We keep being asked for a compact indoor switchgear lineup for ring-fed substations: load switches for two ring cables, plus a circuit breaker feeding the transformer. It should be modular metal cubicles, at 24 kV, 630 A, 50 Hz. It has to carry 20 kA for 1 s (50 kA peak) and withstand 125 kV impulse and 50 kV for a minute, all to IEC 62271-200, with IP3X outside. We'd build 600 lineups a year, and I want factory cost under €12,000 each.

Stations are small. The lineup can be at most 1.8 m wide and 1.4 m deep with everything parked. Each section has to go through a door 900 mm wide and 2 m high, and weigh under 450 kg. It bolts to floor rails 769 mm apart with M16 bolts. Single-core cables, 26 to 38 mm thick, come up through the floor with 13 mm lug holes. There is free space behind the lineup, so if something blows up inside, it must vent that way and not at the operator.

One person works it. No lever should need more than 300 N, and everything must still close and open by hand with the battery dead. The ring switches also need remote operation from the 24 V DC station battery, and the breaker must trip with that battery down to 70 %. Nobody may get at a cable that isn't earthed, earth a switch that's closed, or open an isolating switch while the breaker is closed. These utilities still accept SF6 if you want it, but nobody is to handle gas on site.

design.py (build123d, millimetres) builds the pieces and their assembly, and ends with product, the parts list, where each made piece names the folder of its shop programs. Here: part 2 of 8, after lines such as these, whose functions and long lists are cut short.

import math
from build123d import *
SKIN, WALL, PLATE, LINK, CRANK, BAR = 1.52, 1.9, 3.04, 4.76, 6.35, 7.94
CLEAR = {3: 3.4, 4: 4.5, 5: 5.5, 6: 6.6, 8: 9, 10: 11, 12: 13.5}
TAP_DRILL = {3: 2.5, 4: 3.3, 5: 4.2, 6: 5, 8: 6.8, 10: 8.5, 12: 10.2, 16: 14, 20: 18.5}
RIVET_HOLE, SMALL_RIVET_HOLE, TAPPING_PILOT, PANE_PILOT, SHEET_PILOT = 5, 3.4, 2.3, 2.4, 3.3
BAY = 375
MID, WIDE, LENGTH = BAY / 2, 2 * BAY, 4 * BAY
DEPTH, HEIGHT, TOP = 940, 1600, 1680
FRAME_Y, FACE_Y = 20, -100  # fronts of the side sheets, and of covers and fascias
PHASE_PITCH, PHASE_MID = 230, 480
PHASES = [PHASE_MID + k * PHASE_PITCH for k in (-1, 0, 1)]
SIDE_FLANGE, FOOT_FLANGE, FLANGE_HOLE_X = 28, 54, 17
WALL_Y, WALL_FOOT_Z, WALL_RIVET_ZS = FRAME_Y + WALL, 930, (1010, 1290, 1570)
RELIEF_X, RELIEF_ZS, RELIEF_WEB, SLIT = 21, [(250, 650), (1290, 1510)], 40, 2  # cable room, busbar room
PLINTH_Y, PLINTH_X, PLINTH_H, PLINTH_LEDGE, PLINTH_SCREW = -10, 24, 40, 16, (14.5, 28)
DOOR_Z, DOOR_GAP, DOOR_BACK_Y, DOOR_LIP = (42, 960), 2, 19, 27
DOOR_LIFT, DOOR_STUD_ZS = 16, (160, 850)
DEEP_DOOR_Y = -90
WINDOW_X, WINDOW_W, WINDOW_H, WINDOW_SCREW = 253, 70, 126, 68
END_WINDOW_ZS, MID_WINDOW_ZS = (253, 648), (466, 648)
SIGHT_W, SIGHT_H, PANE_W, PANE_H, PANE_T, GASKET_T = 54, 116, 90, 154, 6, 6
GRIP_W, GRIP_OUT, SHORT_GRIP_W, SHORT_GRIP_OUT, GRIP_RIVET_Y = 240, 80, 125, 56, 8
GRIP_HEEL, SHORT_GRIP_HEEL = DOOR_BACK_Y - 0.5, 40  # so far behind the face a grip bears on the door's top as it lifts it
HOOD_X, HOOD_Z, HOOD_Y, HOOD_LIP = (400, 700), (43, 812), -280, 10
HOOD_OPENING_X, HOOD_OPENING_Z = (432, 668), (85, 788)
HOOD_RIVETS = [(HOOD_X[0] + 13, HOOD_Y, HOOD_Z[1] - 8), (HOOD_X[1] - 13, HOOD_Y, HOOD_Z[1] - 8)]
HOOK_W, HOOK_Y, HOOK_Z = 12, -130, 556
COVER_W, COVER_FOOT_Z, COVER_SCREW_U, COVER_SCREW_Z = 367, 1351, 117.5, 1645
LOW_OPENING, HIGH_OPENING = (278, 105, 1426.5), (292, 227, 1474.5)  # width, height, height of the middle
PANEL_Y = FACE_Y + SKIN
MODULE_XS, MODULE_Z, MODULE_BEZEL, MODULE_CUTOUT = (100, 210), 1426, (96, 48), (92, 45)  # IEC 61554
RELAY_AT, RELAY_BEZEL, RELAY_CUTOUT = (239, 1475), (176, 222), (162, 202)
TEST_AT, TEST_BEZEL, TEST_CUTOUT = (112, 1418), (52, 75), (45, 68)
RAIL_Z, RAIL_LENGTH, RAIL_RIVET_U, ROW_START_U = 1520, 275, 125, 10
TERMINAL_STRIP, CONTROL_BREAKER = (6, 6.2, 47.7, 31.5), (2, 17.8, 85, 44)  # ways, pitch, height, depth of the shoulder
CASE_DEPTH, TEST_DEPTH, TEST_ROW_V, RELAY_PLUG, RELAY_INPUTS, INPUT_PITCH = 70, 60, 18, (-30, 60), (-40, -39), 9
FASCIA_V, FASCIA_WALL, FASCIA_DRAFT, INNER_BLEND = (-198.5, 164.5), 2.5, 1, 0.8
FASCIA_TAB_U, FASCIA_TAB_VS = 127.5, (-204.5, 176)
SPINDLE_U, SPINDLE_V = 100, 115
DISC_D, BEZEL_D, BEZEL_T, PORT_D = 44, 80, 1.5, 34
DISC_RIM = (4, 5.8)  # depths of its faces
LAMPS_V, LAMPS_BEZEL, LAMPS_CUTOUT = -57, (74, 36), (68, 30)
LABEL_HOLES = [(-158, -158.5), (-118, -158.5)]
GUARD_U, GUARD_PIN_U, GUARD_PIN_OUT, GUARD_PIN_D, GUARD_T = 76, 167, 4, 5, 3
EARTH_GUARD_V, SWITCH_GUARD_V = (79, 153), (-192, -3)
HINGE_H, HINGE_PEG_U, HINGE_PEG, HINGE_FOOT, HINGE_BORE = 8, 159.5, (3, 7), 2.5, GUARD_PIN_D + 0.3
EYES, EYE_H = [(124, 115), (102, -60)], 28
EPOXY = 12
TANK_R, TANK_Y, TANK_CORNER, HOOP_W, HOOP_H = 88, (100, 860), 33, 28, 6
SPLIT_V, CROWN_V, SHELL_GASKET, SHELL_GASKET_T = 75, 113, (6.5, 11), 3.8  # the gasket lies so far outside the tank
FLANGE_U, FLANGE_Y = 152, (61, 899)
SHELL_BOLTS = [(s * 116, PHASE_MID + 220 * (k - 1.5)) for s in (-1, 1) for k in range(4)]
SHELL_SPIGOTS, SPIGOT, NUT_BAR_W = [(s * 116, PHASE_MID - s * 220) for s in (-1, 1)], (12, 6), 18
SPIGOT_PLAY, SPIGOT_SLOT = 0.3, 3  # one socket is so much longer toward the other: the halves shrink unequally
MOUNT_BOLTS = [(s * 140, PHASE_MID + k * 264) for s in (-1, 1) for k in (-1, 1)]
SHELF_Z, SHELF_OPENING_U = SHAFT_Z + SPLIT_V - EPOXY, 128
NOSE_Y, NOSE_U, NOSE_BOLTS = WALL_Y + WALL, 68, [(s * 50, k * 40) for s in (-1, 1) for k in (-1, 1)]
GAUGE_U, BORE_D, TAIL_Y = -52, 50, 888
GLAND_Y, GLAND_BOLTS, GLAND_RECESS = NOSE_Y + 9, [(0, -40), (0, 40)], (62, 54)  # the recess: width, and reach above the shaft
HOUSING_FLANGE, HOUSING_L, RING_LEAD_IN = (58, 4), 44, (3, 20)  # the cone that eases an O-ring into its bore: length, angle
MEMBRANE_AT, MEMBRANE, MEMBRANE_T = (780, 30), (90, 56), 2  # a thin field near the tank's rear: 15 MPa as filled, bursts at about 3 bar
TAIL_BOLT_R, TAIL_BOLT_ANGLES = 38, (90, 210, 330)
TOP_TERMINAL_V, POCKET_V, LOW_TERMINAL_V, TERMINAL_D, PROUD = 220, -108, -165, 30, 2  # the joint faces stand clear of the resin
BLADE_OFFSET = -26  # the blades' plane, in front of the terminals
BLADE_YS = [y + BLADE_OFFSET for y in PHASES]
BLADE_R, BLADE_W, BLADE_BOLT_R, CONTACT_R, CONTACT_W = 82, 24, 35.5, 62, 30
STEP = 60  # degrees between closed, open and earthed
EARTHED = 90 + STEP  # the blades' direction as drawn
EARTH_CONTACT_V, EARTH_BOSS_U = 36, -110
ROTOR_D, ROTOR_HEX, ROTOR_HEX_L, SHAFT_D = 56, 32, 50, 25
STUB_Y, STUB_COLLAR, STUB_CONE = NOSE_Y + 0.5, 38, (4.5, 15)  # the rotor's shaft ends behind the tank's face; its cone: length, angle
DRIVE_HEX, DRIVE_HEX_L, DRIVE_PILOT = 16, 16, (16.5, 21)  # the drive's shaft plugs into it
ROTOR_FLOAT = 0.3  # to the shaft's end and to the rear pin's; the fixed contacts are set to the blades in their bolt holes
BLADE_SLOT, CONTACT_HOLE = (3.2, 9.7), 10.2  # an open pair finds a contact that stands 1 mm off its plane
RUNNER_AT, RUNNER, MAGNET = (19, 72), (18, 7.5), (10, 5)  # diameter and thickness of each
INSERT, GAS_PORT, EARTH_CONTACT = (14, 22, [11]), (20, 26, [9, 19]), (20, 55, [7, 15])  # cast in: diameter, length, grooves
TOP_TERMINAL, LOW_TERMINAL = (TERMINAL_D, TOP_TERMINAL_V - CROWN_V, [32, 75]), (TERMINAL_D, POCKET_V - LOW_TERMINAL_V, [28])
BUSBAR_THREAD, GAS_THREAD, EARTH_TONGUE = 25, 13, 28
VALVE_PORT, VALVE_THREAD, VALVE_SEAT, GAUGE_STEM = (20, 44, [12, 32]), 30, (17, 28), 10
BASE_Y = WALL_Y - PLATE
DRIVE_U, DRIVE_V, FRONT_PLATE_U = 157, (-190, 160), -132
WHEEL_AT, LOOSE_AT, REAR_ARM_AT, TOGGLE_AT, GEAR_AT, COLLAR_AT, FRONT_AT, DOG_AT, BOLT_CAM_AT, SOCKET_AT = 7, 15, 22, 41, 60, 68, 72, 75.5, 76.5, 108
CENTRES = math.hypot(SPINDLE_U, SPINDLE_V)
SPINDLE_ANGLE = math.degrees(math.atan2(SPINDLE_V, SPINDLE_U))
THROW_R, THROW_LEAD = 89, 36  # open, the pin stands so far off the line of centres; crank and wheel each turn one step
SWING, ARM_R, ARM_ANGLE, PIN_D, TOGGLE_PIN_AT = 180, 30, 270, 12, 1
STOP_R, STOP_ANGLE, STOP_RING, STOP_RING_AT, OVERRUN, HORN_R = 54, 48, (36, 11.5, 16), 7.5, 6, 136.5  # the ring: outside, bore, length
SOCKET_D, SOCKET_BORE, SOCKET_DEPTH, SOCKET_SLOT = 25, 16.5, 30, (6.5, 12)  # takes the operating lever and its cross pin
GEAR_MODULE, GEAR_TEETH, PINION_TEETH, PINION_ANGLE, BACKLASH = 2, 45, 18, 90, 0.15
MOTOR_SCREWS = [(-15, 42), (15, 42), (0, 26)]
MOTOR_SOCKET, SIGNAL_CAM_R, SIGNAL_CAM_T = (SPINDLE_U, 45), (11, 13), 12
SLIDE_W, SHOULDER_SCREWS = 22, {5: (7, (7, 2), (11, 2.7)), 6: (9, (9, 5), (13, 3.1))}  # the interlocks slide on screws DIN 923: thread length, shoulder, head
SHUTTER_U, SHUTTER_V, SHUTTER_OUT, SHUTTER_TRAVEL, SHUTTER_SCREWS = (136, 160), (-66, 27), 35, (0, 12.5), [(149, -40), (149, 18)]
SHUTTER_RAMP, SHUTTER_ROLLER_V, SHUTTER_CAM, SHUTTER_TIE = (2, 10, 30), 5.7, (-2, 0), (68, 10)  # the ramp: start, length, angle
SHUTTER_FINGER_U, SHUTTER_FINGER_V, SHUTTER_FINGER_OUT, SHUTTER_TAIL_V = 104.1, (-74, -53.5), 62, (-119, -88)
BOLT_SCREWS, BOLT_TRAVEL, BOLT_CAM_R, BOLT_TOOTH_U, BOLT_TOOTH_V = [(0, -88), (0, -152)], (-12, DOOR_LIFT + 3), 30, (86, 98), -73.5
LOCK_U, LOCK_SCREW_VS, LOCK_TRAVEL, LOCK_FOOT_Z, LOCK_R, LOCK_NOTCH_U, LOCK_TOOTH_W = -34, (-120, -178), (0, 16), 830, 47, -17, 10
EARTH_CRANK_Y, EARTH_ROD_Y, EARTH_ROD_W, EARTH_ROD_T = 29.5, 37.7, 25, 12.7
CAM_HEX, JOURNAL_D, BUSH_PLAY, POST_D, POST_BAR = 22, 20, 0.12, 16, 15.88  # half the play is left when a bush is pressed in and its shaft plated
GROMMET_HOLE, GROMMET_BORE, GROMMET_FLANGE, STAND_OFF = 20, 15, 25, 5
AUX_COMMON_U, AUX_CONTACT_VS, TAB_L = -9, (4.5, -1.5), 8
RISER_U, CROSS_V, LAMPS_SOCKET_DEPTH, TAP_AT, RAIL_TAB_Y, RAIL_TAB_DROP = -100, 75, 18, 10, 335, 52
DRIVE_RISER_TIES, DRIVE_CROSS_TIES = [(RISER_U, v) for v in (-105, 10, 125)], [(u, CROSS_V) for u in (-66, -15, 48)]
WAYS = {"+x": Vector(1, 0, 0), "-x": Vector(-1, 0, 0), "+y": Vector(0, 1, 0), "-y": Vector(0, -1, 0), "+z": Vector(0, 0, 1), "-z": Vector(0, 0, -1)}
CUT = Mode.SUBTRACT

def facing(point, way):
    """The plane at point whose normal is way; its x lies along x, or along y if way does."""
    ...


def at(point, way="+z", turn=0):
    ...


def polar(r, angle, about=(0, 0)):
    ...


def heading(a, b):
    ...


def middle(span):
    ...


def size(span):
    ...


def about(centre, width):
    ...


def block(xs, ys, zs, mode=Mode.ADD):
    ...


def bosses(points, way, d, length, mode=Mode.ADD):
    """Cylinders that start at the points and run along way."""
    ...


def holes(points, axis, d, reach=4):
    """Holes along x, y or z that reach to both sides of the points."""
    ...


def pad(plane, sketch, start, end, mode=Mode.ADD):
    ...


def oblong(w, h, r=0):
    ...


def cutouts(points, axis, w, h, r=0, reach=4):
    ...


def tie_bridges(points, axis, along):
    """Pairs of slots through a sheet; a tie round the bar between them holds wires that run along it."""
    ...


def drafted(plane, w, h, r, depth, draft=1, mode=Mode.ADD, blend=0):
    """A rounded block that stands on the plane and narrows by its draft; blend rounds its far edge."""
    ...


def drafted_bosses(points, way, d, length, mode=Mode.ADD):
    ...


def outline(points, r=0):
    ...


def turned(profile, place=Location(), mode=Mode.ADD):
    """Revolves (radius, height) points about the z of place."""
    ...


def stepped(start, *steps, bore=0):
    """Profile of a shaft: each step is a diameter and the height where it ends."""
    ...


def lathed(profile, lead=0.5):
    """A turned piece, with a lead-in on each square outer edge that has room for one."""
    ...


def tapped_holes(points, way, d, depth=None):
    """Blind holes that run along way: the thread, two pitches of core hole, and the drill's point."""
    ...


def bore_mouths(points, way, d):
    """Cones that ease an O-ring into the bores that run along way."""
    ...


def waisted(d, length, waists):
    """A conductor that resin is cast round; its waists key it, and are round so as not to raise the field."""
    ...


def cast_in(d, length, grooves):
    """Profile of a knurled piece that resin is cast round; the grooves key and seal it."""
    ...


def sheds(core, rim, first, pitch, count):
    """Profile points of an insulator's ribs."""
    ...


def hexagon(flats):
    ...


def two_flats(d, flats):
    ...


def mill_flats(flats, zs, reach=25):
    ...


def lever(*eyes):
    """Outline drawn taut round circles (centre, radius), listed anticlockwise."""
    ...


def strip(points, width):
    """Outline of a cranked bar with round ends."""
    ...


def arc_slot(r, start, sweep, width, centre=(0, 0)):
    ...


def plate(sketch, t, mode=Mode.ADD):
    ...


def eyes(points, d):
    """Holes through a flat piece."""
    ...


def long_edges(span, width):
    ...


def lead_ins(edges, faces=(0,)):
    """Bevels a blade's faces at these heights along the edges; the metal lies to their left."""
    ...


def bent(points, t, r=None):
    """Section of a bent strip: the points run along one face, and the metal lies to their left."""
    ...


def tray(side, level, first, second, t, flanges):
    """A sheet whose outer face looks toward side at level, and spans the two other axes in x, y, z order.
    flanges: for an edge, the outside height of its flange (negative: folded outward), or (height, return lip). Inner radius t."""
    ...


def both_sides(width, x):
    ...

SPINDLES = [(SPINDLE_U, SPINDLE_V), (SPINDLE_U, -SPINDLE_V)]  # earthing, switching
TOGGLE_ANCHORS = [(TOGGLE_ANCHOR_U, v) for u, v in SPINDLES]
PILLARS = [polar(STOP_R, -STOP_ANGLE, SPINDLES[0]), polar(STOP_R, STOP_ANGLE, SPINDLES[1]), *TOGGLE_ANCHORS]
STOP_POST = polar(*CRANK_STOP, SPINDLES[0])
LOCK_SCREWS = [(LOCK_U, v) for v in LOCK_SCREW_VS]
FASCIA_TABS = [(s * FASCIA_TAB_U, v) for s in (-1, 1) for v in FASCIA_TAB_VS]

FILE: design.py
def make_plinth(width=BAY):
    (x0, x1), (end0, end1), back = both_sides(width, PLINTH_X), both_sides(width, 3), FRAME_Y - SKIN
    with BuildPart() as plinth:
        pad(Plane.XY, bent([(end0, back), (x0, back), (x0, PLINTH_Y), (x1, PLINTH_Y), (x1, back), (end1, back)], SKIN), 0, PLINTH_H)
        block(both_sides(width, PLINTH_X + 3 * SKIN), (PLINTH_Y, 0), (PLINTH_H - 3 * SKIN, PLINTH_H), CUT)
        ledge = bent([(PLINTH_Y + PLINTH_LEDGE, PLINTH_H), (PLINTH_Y, PLINTH_H), (PLINTH_Y, PLINTH_H / 2)], SKIN)  # reaches under the door
        pad(Plane.YZ, ledge, *both_sides(width, PLINTH_X + 3 * SKIN + SLIT))
        holes([(x, FRAME_Y, PLINTH_SCREW[1]) for x in both_sides(width, PLINTH_SCREW[0])], "y", CLEAR[6])
    return plinth.part


def make_wide_plinth():
    return make_plinth(WIDE)


# ======================================================================== Doors


def grip_rivets(x, y, width):
    return [(u, y + GRIP_RIVET_Y, DOOR_Z[1]) for u in about(x, width - 30)]


def keyholes(xs):  # left bare of paint, so that the studs earth the door
    cutouts([(x, DOOR_BACK_Y, z - DOOR_LIFT / 2) for x in xs for z in DOOR_STUD_ZS], "y", 8.6, DOOR_LIFT + 8, 4)
    holes([(x, DOOR_BACK_Y, z - DOOR_LIFT) for x in xs for z in DOOR_STUD_ZS], "y", 14)


def door_panel(width, face_y, window_x, window_zs, grip_w, lip=0):
    depth = DOOR_BACK_Y - face_y
    tray("-y", face_y, both_sides(width, DOOR_GAP), DOOR_Z, SKIN, {"-x": (depth, lip), "+x": (depth, lip), "-z": depth, "+z": depth + 0.5})
    tabs = [(u, DOOR_BACK_Y + 0.5, DOOR_Z[1]) for bay in range(0, width, BAY) for u in about(bay + MID, 2 * FASCIA_TAB_U)]
    cutouts(tabs, "z", 28, 8)  # pass the fascias' screws as the door is lifted
    cutouts([(window_x, face_y, z) for z in window_zs], "y", WINDOW_W, WINDOW_H, 2)
    holes([(window_x, face_y, z + s * WINDOW_SCREW) for z in window_zs for s in (-1, 1)], "y", CLEAR[3])
    holes([p for bay in range(0, width, BAY) for p in grip_rivets(bay + MID, face_y, grip_w)], "z", SMALL_RIVET_HOLE)


def make_cable_door():
    with BuildPart() as door:
        door_panel(BAY, 0, WINDOW_X, END_WINDOW_ZS, GRIP_W)
    return door.part


def make_keyhole_strip():  # welded behind each side of a cable door
    with BuildPart() as strip:
        block((DOOR_GAP + SKIN, DOOR_GAP + DOOR_LIP), (DOOR_BACK_Y - SKIN, DOOR_BACK_Y), about(middle(DOOR_STUD_ZS), size(DOOR_STUD_ZS) + 100))
        keyholes([FLANGE_HOLE_X])
    return strip.part


def make_breaker_door():
    with BuildPart() as door:
        door_panel(WIDE, DEEP_DOOR_Y, BAY + WINDOW_X, MID_WINDOW_ZS, SHORT_GRIP_W, DOOR_LIP)
        keyholes(both_sides(WIDE, FLANGE_HOLE_X))
        cutouts([(MID + LOCK_U, DOOR_BACK_Y, DOOR_Z[1])], "z", SLIDE_W + 3, 13)  # passes the locking bolt
        cutouts([(middle(HOOD_X) - BAY, DEEP_DOOR_Y, middle(HOOD_Z))], "y", size(HOOD_X) - 2 * HOOD_LIP, size(HOOD_Z) - 28, 2)
    return door.part


def make_hood():
    depth = DEEP_DOOR_Y - HOOD_Y
    with BuildPart() as hood:
        tray("-y", HOOD_Y, HOOD_X, HOOD_Z, SKIN, {"-x": (depth, HOOD_LIP), "+x": (depth, HOOD_LIP)})
        cutouts([(middle(HOOD_OPENING_X), HOOD_Y, middle(HOOD_OPENING_Z))], "y", size(HOOD_OPENING_X), size(HOOD_OPENING_Z), 1)
        holes(HOOD_RIVETS, "y", SMALL_RIVET_HOLE)
    return hood.part


def hood_cap(side, level):
    tray(side, level, (HOOD_X[0] + 2 * SKIN, HOOD_X[1] - 2 * SKIN), (HOOD_Y + SKIN, DEEP_DOOR_Y - SKIN), SKIN, {"-y": 14, "+y": 14})
    block((HOOD_X[0] + SKIN, HOOD_X[1] - SKIN), (HOOD_Y + 4 * SKIN, DEEP_DOOR_Y - 4 * SKIN), (level, level - SKIN * sum(WAYS[side])))


def make_hood_top():
    with BuildPart() as cap:
        hood_cap("+z", HOOD_Z[1])
        holes(HOOD_RIVETS, "y", SMALL_RIVET_HOLE + 0.2)
    return cap.part


def make_hood_bottom():
    with BuildPart() as cap:
        hood_cap("-z", HOOD_Z[0])
    return cap.part


def make_hood_handle():
    """Finger ledge on each side of the hood, by which the door is lifted."""
    with BuildPart() as handle:
        pad(Plane.YZ, bent([(-115, 18), (-85, 0), (0, 0)], LINK, 8), 0, HOOK_W)
    return handle.part


def make_door_grip(width=GRIP_W, out=GRIP_OUT, heel=GRIP_HEEL):
    with BuildPart() as grip:
        tray("+z", WALL, about(0, width), (-out, -0.5), WALL, {"-x": 13, "+x": 13, "-y": 13})
        block(about(0, width - 6 * WALL), (-0.5, heel), (0, WALL))
        holes([(x, y, 0) for x, y, z in grip_rivets(0, 0, width)], "z", SMALL_RIVET_HOLE)
    return grip.part


def make_short_door_grip():
    return make_door_grip(SHORT_GRIP_W, SHORT_GRIP_OUT, SHORT_GRIP_HEEL)


def make_door_stud():
    with BuildPart() as stud:
        turned(stepped(-WALL, (CLEAR[6] + 0.08, 0), (8, 3), (13, 6)))
    return stud.part


def make_window_pane():
    with BuildPart() as pane:
        plate(oblong(PANE_W, PANE_H, 5), PANE_T)
        eyes([(0, s * WINDOW_SCREW) for s in (-1, 1)], PANE_PILOT)
    return pane.part


def make_window_gasket():
    """Its reveal slopes in from the door's opening to the pane."""
    with BuildPart() as gasket:
        plate(oblong(PANE_W, PANE_H, 5), GASKET_T)
        loft([oblong(WINDOW_W, WINDOW_H, 2), Plane.XY.offset(GASKET_T - 0.5) * oblong(SIGHT_W, SIGHT_H, 2)], ruled=True, mode=CUT)
        plate(oblong(SIGHT_W, SIGHT_H, 2), GASKET_T, CUT)
        eyes([(0, s * WINDOW_SCREW) for s in (-1, 1)], CLEAR[3])
    return gasket.part


# ======================================================================== Low voltage room


def make_switch_cover(opening=LOW_OPENING):
    depth = FRAME_Y - FACE_Y
    with BuildPart() as cover:
        tray("-y", FACE_Y, about(MID, COVER_W), (COVER_FOOT_Z, TOP), SKIN, {"-x": depth, "+x": depth, "-z": 12})
        cutouts([(MID, FACE_Y, opening[2])], "y", *opening[:2], 1)
        holes([(MID + s * COVER_SCREW_U, FACE_Y, COVER_SCREW_Z) for s in (-1, 1)], "y", CLEAR[4])
    return cover.part


def make_breaker_cover():
    return make_switch_cover(HIGH_OPENING)


def instrument_plate(opening):
    w, h, z = opening
    pad(facing((MID, PANEL_Y, z), "+y"), oblong(w + 40, h + 12, 3), 0, SKIN)


def make_module_plate():
    with BuildPart() as panel:
        instrument_plate(LOW_OPENING)
        cutouts([(x, PANEL_Y, MODULE_Z) for x in MODULE_XS], "y", *MODULE_CUTOUT)
    return panel.part


def make_blank_plate():
    with BuildPart() as panel:
        instrument_plate(HIGH_OPENING)
    return panel.part


def make_relay_plate():
    with BuildPart() as panel:
        instrument_plate(HIGH_OPENING)
        cutouts([(RELAY_AT[0], PANEL_Y, RELAY_AT[1])], "y", *RELAY_CUTOUT)
        cutouts([(TEST_AT[0], PANEL_Y, TEST_AT[1])], "y", *TEST_CUTOUT)
    return panel.part


def panel_case(bezel, out, cutout, depth, panel=SKIN, r=3):
    """A bought instrument: its bezel stands on z = 0, and two spring clips catch behind the panel."""
    pad(Plane.XY, oblong(*bezel, r), 0, out - 1.5)
    drafted(Plane.XY.offset(out - 1.5), *bezel, r, 1.5, 45)
    pad(Plane.XY, oblong(cutout[0] - 0.6, cutout[1] - 0.6), -depth, 0)
    for side in (-1, 1):
        root, barb = side * (cutout[0] / 2 - 0.3), side * (cutout[0] / 2 + 0.6)
        pad(Plane.XZ, outline([(root, -panel), (barb, -panel), (barb, -panel - 1), (root, -panel - 6)]), -8, 8)


def sockets(points, ways, way="+z", turn=0):
    """Headers for pluggable terminals of 5.08 pitch."""
    for point in points:
        pad(Plane(at(point, way, turn)), oblong(5.08 * ways + 0.6, 15.6), -8.5, 0, CUT)


def screw_terminals(point, ways, pitch, axis="z"):
    """A row of wire entries along x."""
    cutouts([(point[0] + pitch * (k - (ways - 1) / 2), *point[1:]) for k in range(ways)], axis, 4.6, 6, reach=8)


RELAY_OUT, RELAY_SCREEN, RELAY_SCREEN_AT = 26, (58, 42), (0, 44)
MODULE_OUT, MODULE_SCREEN, MODULE_SCREEN_AT, STOP_KEY_AT = 9, (39, 10), (-17, 4), (6, 1)


def make_relay():
    edge = RELAY_BEZEL[0] / 2
    flank = [(edge + 2, -2 * CASE_DEPTH), (edge + 2, RELAY_OUT - 7), (edge - 18, RELAY_OUT)]
    with BuildPart() as relay:
        panel_case(RELAY_BEZEL, RELAY_OUT, RELAY_CUTOUT, CASE_DEPTH, r=8)
        pad(Plane.XZ, outline(flank + [(-x, z) for x, z in flank[::-1]], 12), *about(0, RELAY_BEZEL[1]), Mode.INTERSECT)  # the front bows back at its sides
        sockets([(*RELAY_PLUG, -CASE_DEPTH)], 7, "-z")
        screw_terminals((*RELAY_INPUTS, -CASE_DEPTH), 4, INPUT_PITCH)
        cutouts([(*RELAY_SCREEN_AT, RELAY_OUT)], "z", *RELAY_SCREEN, reach=1.5)
        cutouts([(-53, 34, RELAY_OUT)], "z", 13, 22, 3, 3)  # service port
        cutouts([(0, -60, RELAY_OUT)], "z", RELAY_BEZEL[0], 1, reach=0.8)
        cutouts([(11, 92, RELAY_OUT)], "z", 106, 6, 1, 0.8)  # window of the lamps' label strip
        bosses([(x, 6, RELAY_OUT) for x in (-53, -26, -8, 10, 28, 46)] + [(46, y, RELAY_OUT) for y in (30, 47, 64)], "+z", 12, 1.2)  # keys
        bosses([(-57 + 11.5 * k, 84, RELAY_OUT) for k in range(11)], "+z", 3.5, 0.8)  # lamps
    return relay.part


def make_relay_screen(screen=RELAY_SCREEN):
    with BuildPart() as glass:
        pad(Plane.XY, oblong(*screen), -1.5, -0.3)
    return glass.part


def make_fault_indicator():
    with BuildPart() as unit:
        panel_case(MODULE_BEZEL, MODULE_OUT, MODULE_CUTOUT, CASE_DEPTH)
        sockets([(0, 0, -CASE_DEPTH)], 8, "-z")
        cutouts([(*MODULE_SCREEN_AT, MODULE_OUT)], "z", *MODULE_SCREEN, reach=1.5)
        bosses([(31, y, MODULE_OUT) for y in (-3, 11)], "+z", 9, 1)
        bosses([(17, 4, MODULE_OUT)], "+z", 4, 1)
    return unit.part


def make_indicator_screen():
    return make_relay_screen(MODULE_SCREEN)


def make_motor_control():
    with BuildPart() as unit:
        panel_case(MODULE_BEZEL, MODULE_OUT, MODULE_CUTOUT, CASE_DEPTH)
        sockets([(0, 0, -CASE_DEPTH)], 9, "-z")
        bosses([(32, STOP_KEY_AT[1], MODULE_OUT)], "+z", 14, 2)  # closing key
        bosses([(-26, -9, MODULE_OUT)], "+z", 16, 4)  # local and remote selector
        block(about(-26, 5), about(-9, 15), (MODULE_OUT + 4, MODULE_OUT + 13))
    return unit.part


def make_opening_key():
    with BuildPart() as key:
        turned([(0, 0), (7.5, 0), (7.5, 1.2), (6.5, 2), (0, 2)])
    return key.part


def make_test_block():
    with BuildPart() as unit:
        panel_case(TEST_BEZEL, MODULE_OUT, TEST_CUTOUT, TEST_DEPTH)
        for side in (-1, 1):
            screw_terminals((0, side * TEST_ROW_V, -TEST_DEPTH), 4, INPUT_PITCH)
        cutouts([(x, -29, MODULE_OUT) for x in (-16, -8)], "z", 6, 6, reach=3)
        cutouts([(0, 4, MODULE_OUT)], "z", 38, 50, 2, 0.6)
    return unit.part


def make_voltage_indicator():
    with BuildPart() as unit:
        panel_case(LAMPS_BEZEL, 5, LAMPS_CUTOUT, 28, FASCIA_WALL)
        sockets([(0.3 - LAMPS_CUTOUT[0] / 2, 0, -LAMPS_SOCKET_DEPTH)], 4, "-x")
        cutouts([(0, 9, 5)], "z", 64, 12, 3, 1.5)
        holes([(x, -8, 5) for x in (-16, 0, 16)], "z", 4, 8)  # sockets for phase comparison
    return unit.part


def make_voltage_lamps():
    with BuildPart() as lens:
        pad(Plane.XY, oblong(64, 12, 3), -1.5, 0)
        for x in (-16, 0, 16):
            turned([(0, 0), (4.5, 0), (3, 2), (0, 2)], Pos(x, 0))
    return lens.part


def make_din_rail():  # IEC 60715, 35 x 7.5
    with BuildPart() as rail:
        pad(Plane.YZ, bent([(-17.5, 6.5), (-13.5, 6.5), (-13.5, 0), (13.5, 0), (13.5, 6.5), (17.5, 6.5)], 1, 0.8), *about(0, RAIL_LENGTH))
        cutouts([(25 * k, 0, 0) for k in range(-4, 5)], "z", 15, 5.3, 2.6, 2)
        holes([(s * RAIL_RIVET_U, 0, 0) for s in (-1, 1)], "z", RIVET_HOLE)
    return rail.part


def entry_depth(shoulder):
    return 0.55 * shoulder + 5.5


def rail_device(ways, pitch, h, shoulder, depth, nose):
    """A bought device whose lips take a 35 mm rail; the rail's face lies at z = 5.5."""
    span = about(0, ways * pitch)
    block(span, about(0, h), (0, shoulder + 5.5))
    block(span, about(0, nose), (0, depth + 5.5))
    block(span, about(0, 32), (0, 5.5), CUT)
    block(span, about(0, 35.2), (4.3, 5.5), CUT)
    for side in (-1, 1):
        screw_terminals((0, side * h / 2, entry_depth(shoulder)), ways, pitch, "y")
        bosses([(span[0] + pitch * (k + 0.5), side * (h / 2 - 11), shoulder) for k in range(ways)], "+z", 4.6, depth, CUT)


def make_control_breaker():
    with BuildPart() as unit:
        rail_device(*CONTROL_BREAKER, 68, 45)
        block(about(0, 30), (2, 9), (73, 82))  # toggle
    return unit.part


def make_terminal_strip():  # bridged in pairs: plus, minus, and earth to the rail
    with BuildPart() as unit:
        rail_device(*TERMINAL_STRIP, 42, 33.4)
    return unit.part


def make_grommet(t):
    bore, neck, flange = GROMMET_BORE / 2, GROMMET_HOLE / 2, GROMMET_FLANGE / 2
    with BuildPart() as grommet:
        turned([(bore, -t - 2), (neck - 0.5, -t - 2), (neck + 1, -t - 0.4), (neck + 1, -t), (neck, -t), (neck, 0), (flange, 0), (flange, 2), (bore, 2)])
        fillet(grommet.edges().filter_by(GeomType.CIRCLE).group_by(Axis.Z)[-1], 1.2)
    return grommet.part


def make_earth_tab():  # takes a 6.3 push-on
    with BuildPart() as tab:
        block(about(0, 8), (-8, 0.4), (0, 0.8))
        block(about(0, 6.3), about(0, 0.8), (0, TAB_L + 3))
        holes([(0, 0, TAB_L - 1)], "y", 1.7)
    return tab.part


# ======================================================================== Fascias, drawn about the switch shaft with their face on z = 0

FASCIA_DEPTH = WALL_Y - FACE_Y
HINGE_VS = [v for span in (EARTH_GUARD_V, SWITCH_GUARD_V) for v in (span[0] + HINGE_H / 2, span[1] - HINGE_H / 2)]


def rim_notches(mode):
    for side in (-1, 1):  # the rim steps over the side sheets' flanges
        block((side * (MID - SIDE_FLANGE - 1), side * BAY), (-BAY, BAY), (-FASCIA_DEPTH, WALL - FASCIA_DEPTH), mode)
    slot = outline([(-13, 0), (13, 0), (10, 95), (-10, 95)])  # passes the wires to the low voltage room
    pad(facing((RISER_U, FASCIA_V[1], -FASCIA_DEPTH), "-y"), slot, 0, 3 * FASCIA_WALL, mode)


def fascia_shell():
    rim = Plane(origin=(0, middle(FASCIA_V), -FASCIA_DEPTH))
    drafted(rim, COVER_W, size(FASCIA_V), 4, FASCIA_DEPTH, FASCIA_DRAFT, blend=FASCIA_WALL)
    for u, v in FASCIA_TABS:
        edge = FASCIA_V[v > 0]
        span = sorted((edge - math.copysign(2, v), v + math.copysign(6, v)))
        drafted(Plane(origin=(u, middle(span), -FASCIA_DEPTH)), 24, size(span), 1, FASCIA_WALL)
    drafted(rim, COVER_W - 2 * FASCIA_WALL, size(FASCIA_V) - 2 * FASCIA_WALL, 1.5, FASCIA_DEPTH - FASCIA_WALL, FASCIA_DRAFT, CUT, INNER_BLEND)
    rim_notches(CUT)
    holes([(u, v, -FASCIA_DEPTH) for u, v in FASCIA_TABS], "z", CLEAR[4])


def bolt_notch(u, width, depth, mode):  # passes a bolt, and lets the fascia be drawn off it
    slot = outline([(-width / 2 - 2, 0), (width / 2 + 2, 0), (width / 2 + 0.5, depth), (-width / 2 - 0.5, depth)])
    pad(Plane(origin=(u, FASCIA_V[0], -FASCIA_DEPTH), x_dir=(1, 0, 0), z_dir=(0, -1, 0)), slot, -3 * FASCIA_WALL, 0, mode)


DOOR_BOLT_NOTCH, LOCKING_BOLT_NOTCH = (0, 8, FRONT_AT + 2 * PLATE + LINK + 1), (LOCK_U, SLIDE_W, PLATE + LINK + 1)


def drive_openings():
    holes([(0, 0, 0)], "z", DISC_D + 1.5)
    holes([(u, v, 0) for u, v in SPINDLES], "z", PORT_D + 0.3)
    holes([(u, v, 0) for u, v in LABEL_HOLES], "z", 4)
    cutouts([(u, v, 0) for u, v in EYES], "z", 5, EYE_H + 2, 1)
    for v in HINGE_VS:
        turned([(0, -FASCIA_WALL), (3.2, -FASCIA_WALL), (3.1, -8), (0, -8)], Pos(HINGE_PEG_U, v))
    holes([(HINGE_PEG_U, v, 0) for v in HINGE_VS], "z", HINGE_PEG[0] + 0.05, 9)
    for angle in (90, EARTHED, 270):  # ticks that the disc is read by: busbar, earth, cable
        pad(Plane.XY, Rot(0, 0, angle) * Pos(DISC_D / 2 + 9, 0) * oblong(14, 4), -0.5, 0, CUT)
    bolt_notch(*DOOR_BOLT_NOTCH, CUT)


def make_switch_fascia():
    with BuildPart() as fascia:
        fascia_shell()
        drive_openings()
        cutouts([(0, LAMPS_V, 0)], "z", *LAMPS_CUTOUT)
        slot = (SHUTTER_FINGER_V[0] - 1, SHUTTER_FINGER_V[1] + SHUTTER_TRAVEL[1] + 1)  # passes the motor shutter's finger, beside the padlock eye
        cutouts([(SHUTTER_FINGER_U + WALL / 2, middle(slot), 0)], "z", 4, size(slot), 1)
    return fascia.part


def make_disconnector_fascia():
    with BuildPart() as fascia:
        fascia_shell()
        drive_openings()
        bolt_notch(*LOCKING_BOLT_NOTCH, CUT)
    return fascia.part


def make_feeder_fascia():
    with BuildPart() as fascia:
        fascia_shell()
        cutouts([(0, LAMPS_V, 0)], "z", *LAMPS_CUTOUT)
    return fascia.part


def lever_port():
    """The ring that leads the operating lever and its cross pin into the spindle."""
    r = PORT_D / 2
    turned([(0, 0), (r - 1.3, 0), (r - 1.2, -5), (r - 0.1, -5), (r, 0), (BEZEL_D / 2, 0), (BEZEL_D / 2, BEZEL_T), (0, BEZEL_T)])


def keyway():
    holes([(0, 0, 0)], "z", 18)
    cutouts([(0, 0, 0)], "z", 7, 30, 2)


def make_earthing_port():
    with BuildPart() as port:
        lever_port()
        plate(Pos(-BEZEL_D / 2 + 35, 28) * oblong(70, 22, 4), BEZEL_T)
        keyway()
        cutouts([(EYES[0][0] - SPINDLE_U, 0, 0)], "z", 5, EYE_H + 2, 1)
    return port.part


def make_switching_port():
    with BuildPart() as port:
        lever_port()
        plate(Pos(21, 30) * oblong(18, 26, 8), BEZEL_T)
        plate(Pos(42, 0) * oblong(22, 25, 1.5), BEZEL_T)
        keyway()
    return port.part


def guard_flap(span, eye, windows):
    """Frosted flap over a port, about its hinge line; a padlock through the eye keeps it shut. The labels show through its sunk, polished windows."""
    free, heel, top = GUARD_U - GUARD_PIN_U, HINGE_PEG_U - GUARD_PIN_U - 4.5, BEZEL_T - GUARD_PIN_OUT + GUARD_T
    pad(Plane.XY, Pos(middle((free, heel)), middle(span)) * oblong(heel - free, size(span), 2), top - GUARD_T, top)
    block((heel, 0), about(middle(span), size(span) - 2 * HINGE_H - 0.6), (top - GUARD_T, top))
    drafted(Plane(origin=(free + 2, middle(span), top)), 2, size(span) - 4, 0.5, 2.5, 3)  # finger rib
    bosses([(0, span[0] + 1, 0)], "+y", GUARD_PIN_D, size(span) - 2)
    cutouts([(eye[0] - GUARD_PIN_U - 1, eye[1], 0)], "z", 18, 40, 3)
    for u, v, w, h in windows:
        cutouts([(u - GUARD_PIN_U, v, top)], "z", w, h, 1, 0.4)


def make_earthing_guard():
    with BuildPart() as guard:
        guard_flap(EARTH_GUARD_V, EYES[0], [(147, SPINDLE_V, 11, 28)])
    return guard.part


def make_switching_guard():
    with BuildPart() as guard:
        guard_flap(SWITCH_GUARD_V, EYES[1], [(141, -105.5, 26, 45), (119, -166, 74, 20)])
    return guard.part


def make_guard_hinge():
    """Bearing block for the guard's pin, about the peg by which it is cemented in."""
    pin = GUARD_PIN_U - HINGE_PEG_U
    with BuildPart() as hinge:
        drafted(Plane(origin=(pin, 0, 0)), 9, HINGE_H, 2, GUARD_PIN_OUT + 4.5, blend=1.5)
        drafted(Plane(origin=(1, 0, 0)), 10, HINGE_H - 0.4, 2, HINGE_FOOT)
        holes([(pin, 0, GUARD_PIN_OUT)], "y", HINGE_BORE, HINGE_H)
        drafted_bosses([(0, 0, 0)], "-z", *HINGE_PEG)
    return hinge.part


def make_position_disc():
    """The shaft's flats turn it; its rim behind the fascia keeps it on."""
    foot = FACE_Y - BASE_Y + BOLT_CAM_AT + CRANK + SIGNAL_CAM_T
    seat, r = -FASCIA_WALL - 3, DISC_D / 2
    with BuildPart() as disc:
        turned([(0, 0), (0, -FASCIA_WALL), (r - 2.1, -FASCIA_WALL), (r - 2, -DISC_RIM[1]), (r + 2.5, -DISC_RIM[1]), (r + 2.5, -DISC_RIM[0]), (r + 0.1, -DISC_RIM[0]), (r, 0)])
        drafted(facing((0, 0, -FASCIA_WALL), "-z"), 15.4, 12.4, 5, -FASCIA_WALL - foot, 0.5)
        fillet(disc.faces().filter_by(Axis.Z).sort_by(SortBy.AREA)[-2].inner_wires()[0].edges(), INNER_BLEND)
        loft([Plane.XY.offset(foot) * two_flats(12.4, 9.4), Plane.XY.offset(seat) * two_flats(11.94, 8.94)], ruled=True, mode=CUT)
        pad(Plane.XY, two_flats(11.94, 8.94), seat, -FASCIA_WALL, CUT)
        pad(Plane.XY, oblong(DISC_D - 4, 4), -0.5, 0, CUT)  # the mark lies along the blades
    return disc.part


# ======================================================================== Gas switch, drawn about its shaft

TANK_MID = middle(TANK_Y)
TAIL_BOLTS = [polar(TAIL_BOLT_R, angle) for angle in TAIL_BOLT_ANGLES]
LOWER_INSERTS = {
    "Lower terminal": [at((0, y, POCKET_V), "-z") for y in PHASES],
    "Earth contact": [at((EARTH_BOSS_U, y, EARTH_CONTACT_V), "+x", 90) for y in BLADE_YS],
    "Insert M8": [at((u, NOSE_Y, v), "+y") for u, v in NOSE_BOLTS] + [at((u, GLAND_Y, v), "+y") for u, v in GLAND_BOLTS] + [at((u, TAIL_Y, v), "-y") for u, v in TAIL_BOLTS],
    "Valve port": [at((GAUGE_U, NOSE_Y, 0), "+y")],
}
UPPER_INSERTS = {"Top terminal": [Pos(0, y, CROWN_V) for y in PHASES]}


def tank_plan(grow):
    return Pos(0, TANK_MID) * oblong(2 * (TANK_R + grow), size(TANK_Y) + 2 * grow, TANK_CORNER + grow)


def tank_section(grow):
    r = TANK_R + grow
    with BuildSketch() as shape:
        Circle(r)
        Rectangle(2 * r, r, align=(Align.CENTER, Align.MIN), mode=CUT)
        Rectangle(2 * r, SPLIT_V, align=(Align.CENTER, Align.MIN))
    return shape.sketch


def trough(grow):
    with BuildPart() as body:
        pad(Plane.XZ, tank_section(grow), *about(-TANK_MID, size(TANK_Y) + 2 * grow))
        ends = body.edges().group_by(Axis.Y)
        fillet([e for e in ends[0] + ends[-1] if e.center().Z < SPLIT_V - 1], TANK_CORNER + grow)
    return body.part


def dome(grow):
    with BuildPart() as body:
        pad(Plane.XY, tank_plan(grow), SPLIT_V, CROWN_V + grow)
        fillet(body.edges().group_by(Axis.Z)[-1], 24 + grow)
    return body.part

def make_lower_shell():
    conductor = waisted(*LOW_TERMINAL)
    with BuildPart() as shell:
        add(trough(EPOXY))
        pad(Plane.XY, Pos(0, middle(FLANGE_Y)) * oblong(2 * FLANGE_U, size(FLANGE_Y), 30), SPLIT_V - EPOXY, SPLIT_V)
        pad(Plane.XZ, Pos(0, middle((-56, SPLIT_V))) * oblong(2 * NOSE_U, SPLIT_V + 56, 6), -TANK_Y[0] - 20, -NOSE_Y)
        bosses([(0, TANK_Y[1], 0)], "+y", 104, TAIL_Y - TANK_Y[1])
        for y in PHASES:  # a hoop against the gas pressure, and a collar round the lower terminal
            pad(Plane.XZ, tank_section(EPOXY + HOOP_H), *about(-y, HOOP_W))
            turned([(0, -80), (51, -80), (50, -150), (40, -150), (39, -122), (26, -122), (24, LOW_TERMINAL_V + PROUD), (0, LOW_TERMINAL_V + PROUD)], Pos(0, y))
        bosses([(EARTH_BOSS_U + 1, y, EARTH_CONTACT_V) for y in BLADE_YS], "+x", 36, EPOXY)
        add(trough(0), mode=CUT)
        drafted(facing((-TANK_R - EPOXY, *MEMBRANE_AT), "+x"), *MEMBRANE, 10, EPOXY - MEMBRANE_T, 3, CUT)
        bosses([(0, y, POCKET_V - PROUD) for y in PHASES], "+z", 76, 42, CUT)
        with Locations(*LOWER_INSERTS["Lower terminal"]):
            add(conductor, mode=CUT)
        for piece, profile in (("Earth contact", EARTH_CONTACT), ("Insert M8", INSERT), ("Valve port", VALVE_PORT)):
            for place in LOWER_INSERTS[piece]:
                turned(cast_in(*profile), place, CUT)
        holes([(0, TANK_MID, 0)], "y", BORE_D, DEPTH)
        drafted(facing((0, NOSE_Y, -GLAND_RECESS[1] / 2), "+y"), GLAND_RECESS[0], 3 * GLAND_RECESS[1], 12, GLAND_Y - NOSE_Y, 3, CUT)
        bosses([(0, GLAND_Y, 0)], "+y", HOUSING_FLANGE[0] + 0.4, HOUSING_FLANGE[1], CUT)
        bore_mouths([(0, GLAND_Y + HOUSING_FLANGE[1], 0)], "+y", BORE_D)
        bore_mouths([(0, TAIL_Y, 0)], "-y", BORE_D)
        bosses([(GAUGE_U, NOSE_Y, 0)], "+y", 6, TANK_Y[0], CUT)
        pad(Plane.XY, tank_plan(SHELL_GASKET[1]) - tank_plan(4), SPLIT_V - 3, SPLIT_V, CUT)
        holes([(u, y, SPLIT_V) for u, y in SHELL_BOLTS + MOUNT_BOLTS], "z", CLEAR[8], EPOXY)
        drafted_bosses([(u, y, SPLIT_V) for u, y in SHELL_SPIGOTS], "+z", *SPIGOT)  # set the busbar contacts over the blades
    return shell.part


def make_upper_shell():
    conductor, socket = waisted(*TOP_TERMINAL), SPIGOT[0] + SPIGOT_PLAY
    with BuildPart() as shell:
        add(dome(EPOXY))
        pad(Plane.XY, Pos(0, TANK_MID) * oblong(2 * SHELF_OPENING_U, size(FLANGE_Y) - 20, 40), SPLIT_V, SPLIT_V + EPOXY)
        for y in PHASES:
            turned([(0, CROWN_V), (36, CROWN_V), (34, CROWN_V + 20), *sheds(27, 52, CROWN_V + 38, 22, 3), (25, TOP_TERMINAL_V - PROUD - 3), (22, TOP_TERMINAL_V - PROUD), (0, TOP_TERMINAL_V - PROUD)], Pos(0, y))
        for y in [PHASE_MID + k * PHASE_PITCH / 2 + s * 18 for k in (-1, 1) for s in (-1, 1)]:  # barriers
            pad(Plane.XZ, outline([(-62, CROWN_V), (62, CROWN_V), (40, CROWN_V + 58), (-40, CROWN_V + 58)], 7), *about(-y, 7))
        add(dome(0), mode=CUT)
        drafted_bosses([(0, y, CROWN_V) for y in PHASES], "+z", 50, PROUD, CUT)
        with Locations(*UPPER_INSERTS["Top terminal"]):
            add(conductor, mode=CUT)
        holes([(u, y, SPLIT_V) for u, y in SHELL_BOLTS], "z", CLEAR[8], EPOXY)
        drafted_bosses([(*SHELL_SPIGOTS[1], SPLIT_V)], "+z", socket, SPIGOT[1] + 1, CUT)
        drafted(Plane(at((*SHELL_SPIGOTS[0], SPLIT_V), "+z", heading(*SHELL_SPIGOTS))), socket + SPIGOT_SLOT, socket, SPIGOT[0] / 2 - 0.5, SPIGOT[1] + 1, mode=CUT)
    return shell.part


NUT_BAR_HOLES = [(0, y) for u, y in SHELL_BOLTS if u > 0]


def make_nut_bar():
    """Takes one side's bolts, and spreads their load along the resin flange."""
    with BuildPart() as bar:
        plate(strip([NUT_BAR_HOLES[0], NUT_BAR_HOLES[-1]], NUT_BAR_W), BAR)
        eyes(NUT_BAR_HOLES, 8)
    return bar.part


def make_shell_gasket():
    with BuildPart() as gasket:
        plate(tank_plan(SHELL_GASKET[1]) - tank_plan(SHELL_GASKET[0]), SHELL_GASKET_T)
    return gasket.part


def terminal(sizes, outer_depth=None):
    """Cast-in conductor, tapped M10 at both ends."""
    with BuildPart() as stud:
        add(waisted(*sizes))
        tapped_holes([(0, 0, 0)], "+z", 10)
        tapped_holes([(0, 0, sizes[1])], "-z", 10, outer_depth)
    return stud.part


def make_top_terminal():
    return terminal(TOP_TERMINAL, BUSBAR_THREAD)


def make_lower_terminal():
    return terminal(LOW_TERMINAL)


def make_earth_contact():
    d, length, _ = EARTH_CONTACT
    with BuildPart() as stud:
        lathed(cast_in(*EARTH_CONTACT)[:-2] + [(d / 2, length - 3), (d / 2 - 3, length), (0, length)])
        tapped_holes([(0, 0, 0)], "+z", 8)
        mill_flats(BAR, (EARTH_TONGUE, length))
    return stud.part


def make_insert_m8():
    with BuildPart() as insert:
        turned(cast_in(*INSERT))
        tapped_holes([(0, 0, 0)], "+z", 8)
    return insert.part


def make_gas_port():
    with BuildPart() as port:
        turned(cast_in(*GAS_PORT))
        tapped_holes([(0, 0, 0)], "+z", 10, GAS_THREAD)
        holes([(0, 0, 0)], "z", 6, GAS_PORT[1])
    return port.part


def make_valve_port():
    """Takes the gauge, and behind it the filling valve."""
    with BuildPart() as port:
        turned(cast_in(*VALVE_PORT))
        tapped_holes([(0, 0, 0)], "+z", 10, GAS_THREAD)
        tapped_holes([(0, 0, 0)], "+z", 8, VALVE_THREAD)
        holes([(0, 0, 0)], "z", TAP_DRILL[8], VALVE_PORT[1])
    return port.part


def make_filling_valve():
    """Shut unless the filling hose or the gauge presses its pin."""
    with BuildPart() as valve:
        lathed(stepped(GAUGE_STEM, (2, VALVE_SEAT[0] - 4), (6, VALVE_SEAT[0]), (8, VALVE_SEAT[1])), 0.3)
        mill_flats(4, (GAUGE_STEM, VALVE_SEAT[0]))
    return valve.part


def make_busbar_contact():
    front = BLADE_OFFSET - BAR / 2
    with BuildPart() as contact:
        pad(Plane.YZ, bent([(15, CROWN_V), (front, CROWN_V), (front, CONTACT_R)], BAR, 10), *about(0, CONTACT_W))
        fillet(contact.edges().filter_by(Axis.Y).group_by(Axis.Z)[0], 8)
        holes([(0, 0, CROWN_V)], "z", CONTACT_HOLE, 10)
        holes([(RUNNER_AT[0], BLADE_OFFSET, RUNNER_AT[1])], "y", RUNNER[0] + 0.1, BAR)
    return contact.part


def make_arc_runner():
    """Each end of a load switch's blades leaves such a ring last. The magnet in it drives the arc round it through the gas, off the silver."""
    with BuildPart() as ring:
        lathed(stepped(0, RUNNER, bore=MAGNET[0] + 0.1))
    return ring.part


def make_arc_magnet():
    with BuildPart() as magnet:
        lathed(stepped(0, MAGNET), 0.3)
    return magnet.part


def make_cable_contact():
    """Meets the blades when they are closed, and with its horn when they are earthed."""
    front, horn = BLADE_OFFSET - BAR / 2, CONTACT_R + BLADE_W / 2
    with BuildPart() as contact:
        pad(Plane.YZ, bent([(front, -horn), (front, POCKET_V), (15, POCKET_V)], BAR, 10), *about(0, CONTACT_W))
        pad(Plane.XZ, arc_slot(horn, 266, STEP + 4, BLADE_W), *about(-BLADE_OFFSET, BAR))
        holes([(0, 0, POCKET_V)], "z", CONTACT_HOLE, 10)
        holes([(-RUNNER_AT[0], BLADE_OFFSET, -RUNNER_AT[1])], "y", RUNNER[0] + 0.1, BAR)
    return contact.part


def make_rotor():
    front, rear = -TANK_Y[0] - 1, -TANK_Y[1] + 1
    with BuildPart() as rotor:
        turned([(0, rear), (ROTOR_D / 2, rear), *sheds(ROTOR_D / 2, 74, -middle(BLADE_YS[1:]), PHASE_PITCH, 2), (ROTOR_D / 2, front), (0, front)])
        cutouts([(0, 0, -y + s * middle(BLADE_SLOT)) for y in BLADE_YS for s in (-1, 1)], "x", BLADE_W + 0.2, size(BLADE_SLOT), reach=ROTOR_D)
        pad(Plane.XY, hexagon(ROTOR_HEX + 0.1), -TANK_Y[0] - ROTOR_HEX_L - ROTOR_FLOAT, front, CUT)
        bosses([(0, 0, rear)], "+z", 30, 24 + ROTOR_FLOAT, CUT)
    return rotor.part


SWITCH_BLADE_EDGES = long_edges((-BLADE_R, BLADE_R), BLADE_W)


def make_switch_blade():
    with BuildPart() as blade:
        with BuildSketch():
            SlotOverall(2 * BLADE_R, BLADE_W)
        extrude(amount=LINK)
        eyes([(s * BLADE_BOLT_R, 0) for s in (-1, 1)], 6.2)
        lead_ins(SWITCH_BLADE_EDGES)
    return blade.part


def make_seal_housing():
    """Front bearing of the rotor's shaft, and seat of its two pressure seals: one looks at the gas, the other holds the vacuum before filling."""
    outside = stepped(0, HOUSING_FLANGE, (BORE_D - 0.1, 24), (45.2, 28), (BORE_D - 0.1, HOUSING_L - 2), bore=40)[:-1]
    with BuildPart() as housing:
        lathed(outside + [(BORE_D / 2 - 0.8, HOUSING_L), (SHAFT_D / 2, HOUSING_L), (SHAFT_D / 2, 14), (20, 14)])
    return housing.part


def make_gland_plate():
    """Keeps the seal housing and its seals in the tank."""
    with BuildPart() as gland:
        for end in GLAND_BOLTS:
            plate(lever(((0, 0), HOUSING_FLANGE[0] / 2), (end, 10)), PLATE)
        eyes([(0, 0)], SHAFT_D + 3)
        eyes(GLAND_BOLTS, CLEAR[8])
    return gland.part


STUB_COLLAR_Y = GLAND_Y + HOUSING_L + ROTOR_FLOAT


def make_rotor_shaft(stock=0):
    """Stays in the sealed tank, with its collar behind the seal housing. Hardened and ground where it runs; its cone leads it through the seals."""
    (length, angle), r, end = STUB_CONE, (SHAFT_D - 0.06) / 2, TANK_Y[0] + ROTOR_HEX_L
    slope, (pilot, depth) = math.tan(math.radians(angle)), DRIVE_PILOT
    steps = stepped(STUB_Y + length + stock / 2 / slope, (2 * r + stock, STUB_COLLAR_Y), (STUB_COLLAR, end))
    with BuildPart() as shaft:
        lathed([(0, STUB_Y), (r - length * slope, STUB_Y), *steps[1:]], 1)
        pad(Plane.XY, oblong(40, 40) - hexagon(ROTOR_HEX), TANK_Y[0], end, CUT)
        turned([(0, 0), (pilot / 2, 0), (pilot / 2, depth), (0, depth + 0.3 * pilot)], Pos(0, 0, STUB_Y), CUT)
        pad(Plane.XY, hexagon(DRIVE_HEX + 0.06), STUB_Y, STUB_Y + DRIVE_HEX_L + 1, CUT)
    return shaft.part


def make_rear_cover():
    """Shuts the tank's rear bore; the rotor turns on its pin."""
    inner = TAIL_Y - TANK_Y[1]
    with BuildPart() as cover:
        lathed(stepped(-6, (96, 0), (BORE_D - 0.1, 6), (45.2, 10), (BORE_D - 0.1, 13), (29.8, inner + 25)))
        eyes([(u, -v) for u, v in TAIL_BOLTS], CLEAR[8])
    return cover.part


def make_sieve_bag():
    with BuildPart() as bag:
        plate(oblong(80, 50, 8), 10)
    return bag.part


def make_gas_gauge():
    with BuildPart() as gauge:
        turned(stepped(-GAUGE_STEM, (10, 0), (13, 32), (50, 56)))
        pad(Plane.XY, hexagon(14), 23, 32)
        bosses([(0, 0, 56)], "-z", 44, 1.5, CUT)
    return gauge.part


# ======================================================================== Switch drive
# Each spindle has a spring between its arms and a pillar. It presses this to dead centre while its pin
# runs idle in the loose crank's slot; the spring then throws crank and wheel through one step.
# It gives the rotor 17 N m or more; the six greased contacts and the seals take 13 N m.
# The 15 J left at the end of a throw go into a polyurethane ring, which the crank's ears strike.

TOGGLE_PINS = [polar(ARM_R, ARM_ANGLE, centre) for centre in SPINDLES]  # earthing spindle thrown, switching spindle open
TOGGLE_L = math.dist(TOGGLE_PINS[0], TOGGLE_ANCHORS[0])
LOOSE_OPEN = 180 - SPINDLE_ANGLE + THROW_LEAD
THROW_PINS = [polar(THROW_R, STEP - LOOSE_OPEN, SPINDLES[0]), polar(THROW_R, LOOSE_OPEN, SPINDLES[1])]
PINION = polar(GEAR_MODULE * (GEAR_TEETH + PINION_TEETH) / 2, PINION_ANGLE, SPINDLES[1])
MOTOR_HOLES = [(PINION[0] + u, PINION[1] + v) for u, v in MOTOR_SCREWS]
SHUTTER_SWITCH = Pos(SHUTTER_U[0], SHUTTER_ROLLER_V) * Rot(0, 0, 90)
TAIL_FLATS, TAIL_HEX, TAIL_D, HEX_PLAY, HEX_CRANK_T = 13, 17, 19.4, 0.06, 12.7
SPINDLE_TAIL = BASE_Y - EARTH_ROD_Y - HEX_CRANK_T + 0.3


def make_drive_base():
    with BuildPart() as base:
        plate(Pos(0, middle(DRIVE_V)) * oblong(2 * DRIVE_U, size(DRIVE_V), 4), PLATE)
        eyes([(0, 0)], SHAFT_D + 1)
        eyes(SPINDLES, JOURNAL_D)
        eyes([(GAUGE_U, 0)], 16)
        eyes(NOSE_BOLTS + [STOP_POST], CLEAR[8])
        eyes(PILLARS, 8)
        eyes(LOCK_SCREWS, 6)
        cutouts([(-DRIVE_U, DRIVE_V[0], 0)], "z", 76, 82, 4)  # clears the grommet
    return base.part


def make_drive_front():
    span = (FRONT_PLATE_U, DRIVE_U)
    with BuildPart() as front:
        plate(Pos(middle(span), middle(DRIVE_V)) * oblong(size(span), size(DRIVE_V), 4), PLATE)
        eyes([(0, 0)], 12.2)
        eyes(SPINDLES, SOCKET_D)
        eyes(PILLARS, CLEAR[6])
        eyes(MOTOR_HOLES, CLEAR[4])
        eyes(BOLT_SCREWS, 6)
        eyes([(GAUGE_U, 0)], 48)
        eyes(SHUTTER_SCREWS, 5)
        eyes(drive_switch_screws(), 3)
        cutouts([(*MOTOR_SOCKET, 0)], "z", 24, 24, 3)
        tie_bridges([(*p, 0) for p in (*DRIVE_RISER_TIES, SHUTTER_TIE)], "z", "y")
        tie_bridges([(*p, 0) for p in DRIVE_CROSS_TIES], "z", "x")
        for centre in SPINDLES:  # the toggle pins run free in these
            plate(arc_slot(ARM_R, ARM_ANGLE + OVERRUN, -SWING - 2 * OVERRUN, PIN_D + 1, centre), PLATE, CUT)
    return front.part


def make_drive_pillar():
    with BuildPart() as pillar:
        lathed(stepped(-PLATE, (7.8, 0), (PIN_D, FRONT_AT)))
        tapped_holes([(0, 0, FRONT_AT)], "-z", 6)
    return pillar.part


def make_stop_ring():
    outside, bore, length = STOP_RING
    with BuildPart() as ring:
        turned(stepped(0, (outside, length), bore=bore))
    return ring.part


def make_padlock_eye():
    out = BASE_Y - FRONT_AT - PLATE - FACE_Y + 19
    with BuildPart() as eye:
        tray("-z", 0, (-PLATE / 2, 28), about(0, EYE_H), PLATE, {"-x": out})
        fillet(eye.edges().filter_by(Axis.X).group_by(Axis.Z)[-1], 6)
        cutouts([(0, 0, out - 9.5)], "x", 18, 9, 4)
    return eye.part


def make_switch_shaft():
    """Plugs into the rotor's shaft, so that the drive comes off a tank that stays sealed."""
    mouth = BASE_Y - STUB_Y
    with BuildPart() as shaft:
        lathed(stepped(mouth - DRIVE_HEX_L, (18, mouth + ROTOR_FLOAT), (SHAFT_D - 0.06, 0.4), (34, WHEEL_AT), (SHAFT_D - 0.2, 20), (20, FRONT_AT - 0.3), (12, BASE_Y - FACE_Y - FASCIA_WALL)), 1)
        pad(Plane.XY, oblong(40, 40) - hexagon(DRIVE_HEX), mouth - DRIVE_HEX_L, mouth + ROTOR_FLOAT, CUT)
        mill_flats(9, (BOLT_CAM_AT, 2 * FRONT_AT))
    return shaft.part


def make_fork_wheel():
    """The interlock between closing and earthing: once one crank has turned it, its rim bars the other crank,
    and its horn stops that one's spindle 16 degrees short of dead centre."""
    slot, mouth = -heading((0, 0), THROW_PINS[1]), math.hypot(*THROW_PINS[1])
    rim, floor = mouth - PIN_D / 2 - 0.4, CENTRES - THROW_R - 1
    with BuildPart() as wheel:
        with BuildSketch():
            with BuildLine():
                CenterArc((0, 0), rim, -slot, 2 * slot)
                Polyline(polar(rim, slot), (0, 0), polar(rim, -slot))
            make_face()
            Circle(27)
            add(lever(((0, 0), 20), ((HORN_R - 12, 0), 12)))
            for side in (-1, 1):
                add(Rot(0, 0, side * slot) * outline([(0, 0), (mouth + 8, 0), (mouth + 8, side * 18), (0, side * 26)]))
            for side in (-1, 1):
                add(lever((polar(floor, side * slot), PIN_D / 2 + 0.5), (polar(CENTRES, side * slot), PIN_D / 2 + 0.5)), mode=CUT)
        extrude(amount=CRANK)
        eyes([(0, 0)], SHAFT_D)
    return wheel.part


DOG_APEX = SOCKET_SLOT[0] / math.sqrt(2)
SOCKET_GAP = [(-SOCKET_D, SOCKET_D - DOG_APEX), (0, -DOG_APEX), (SOCKET_D, SOCKET_D - DOG_APEX)]
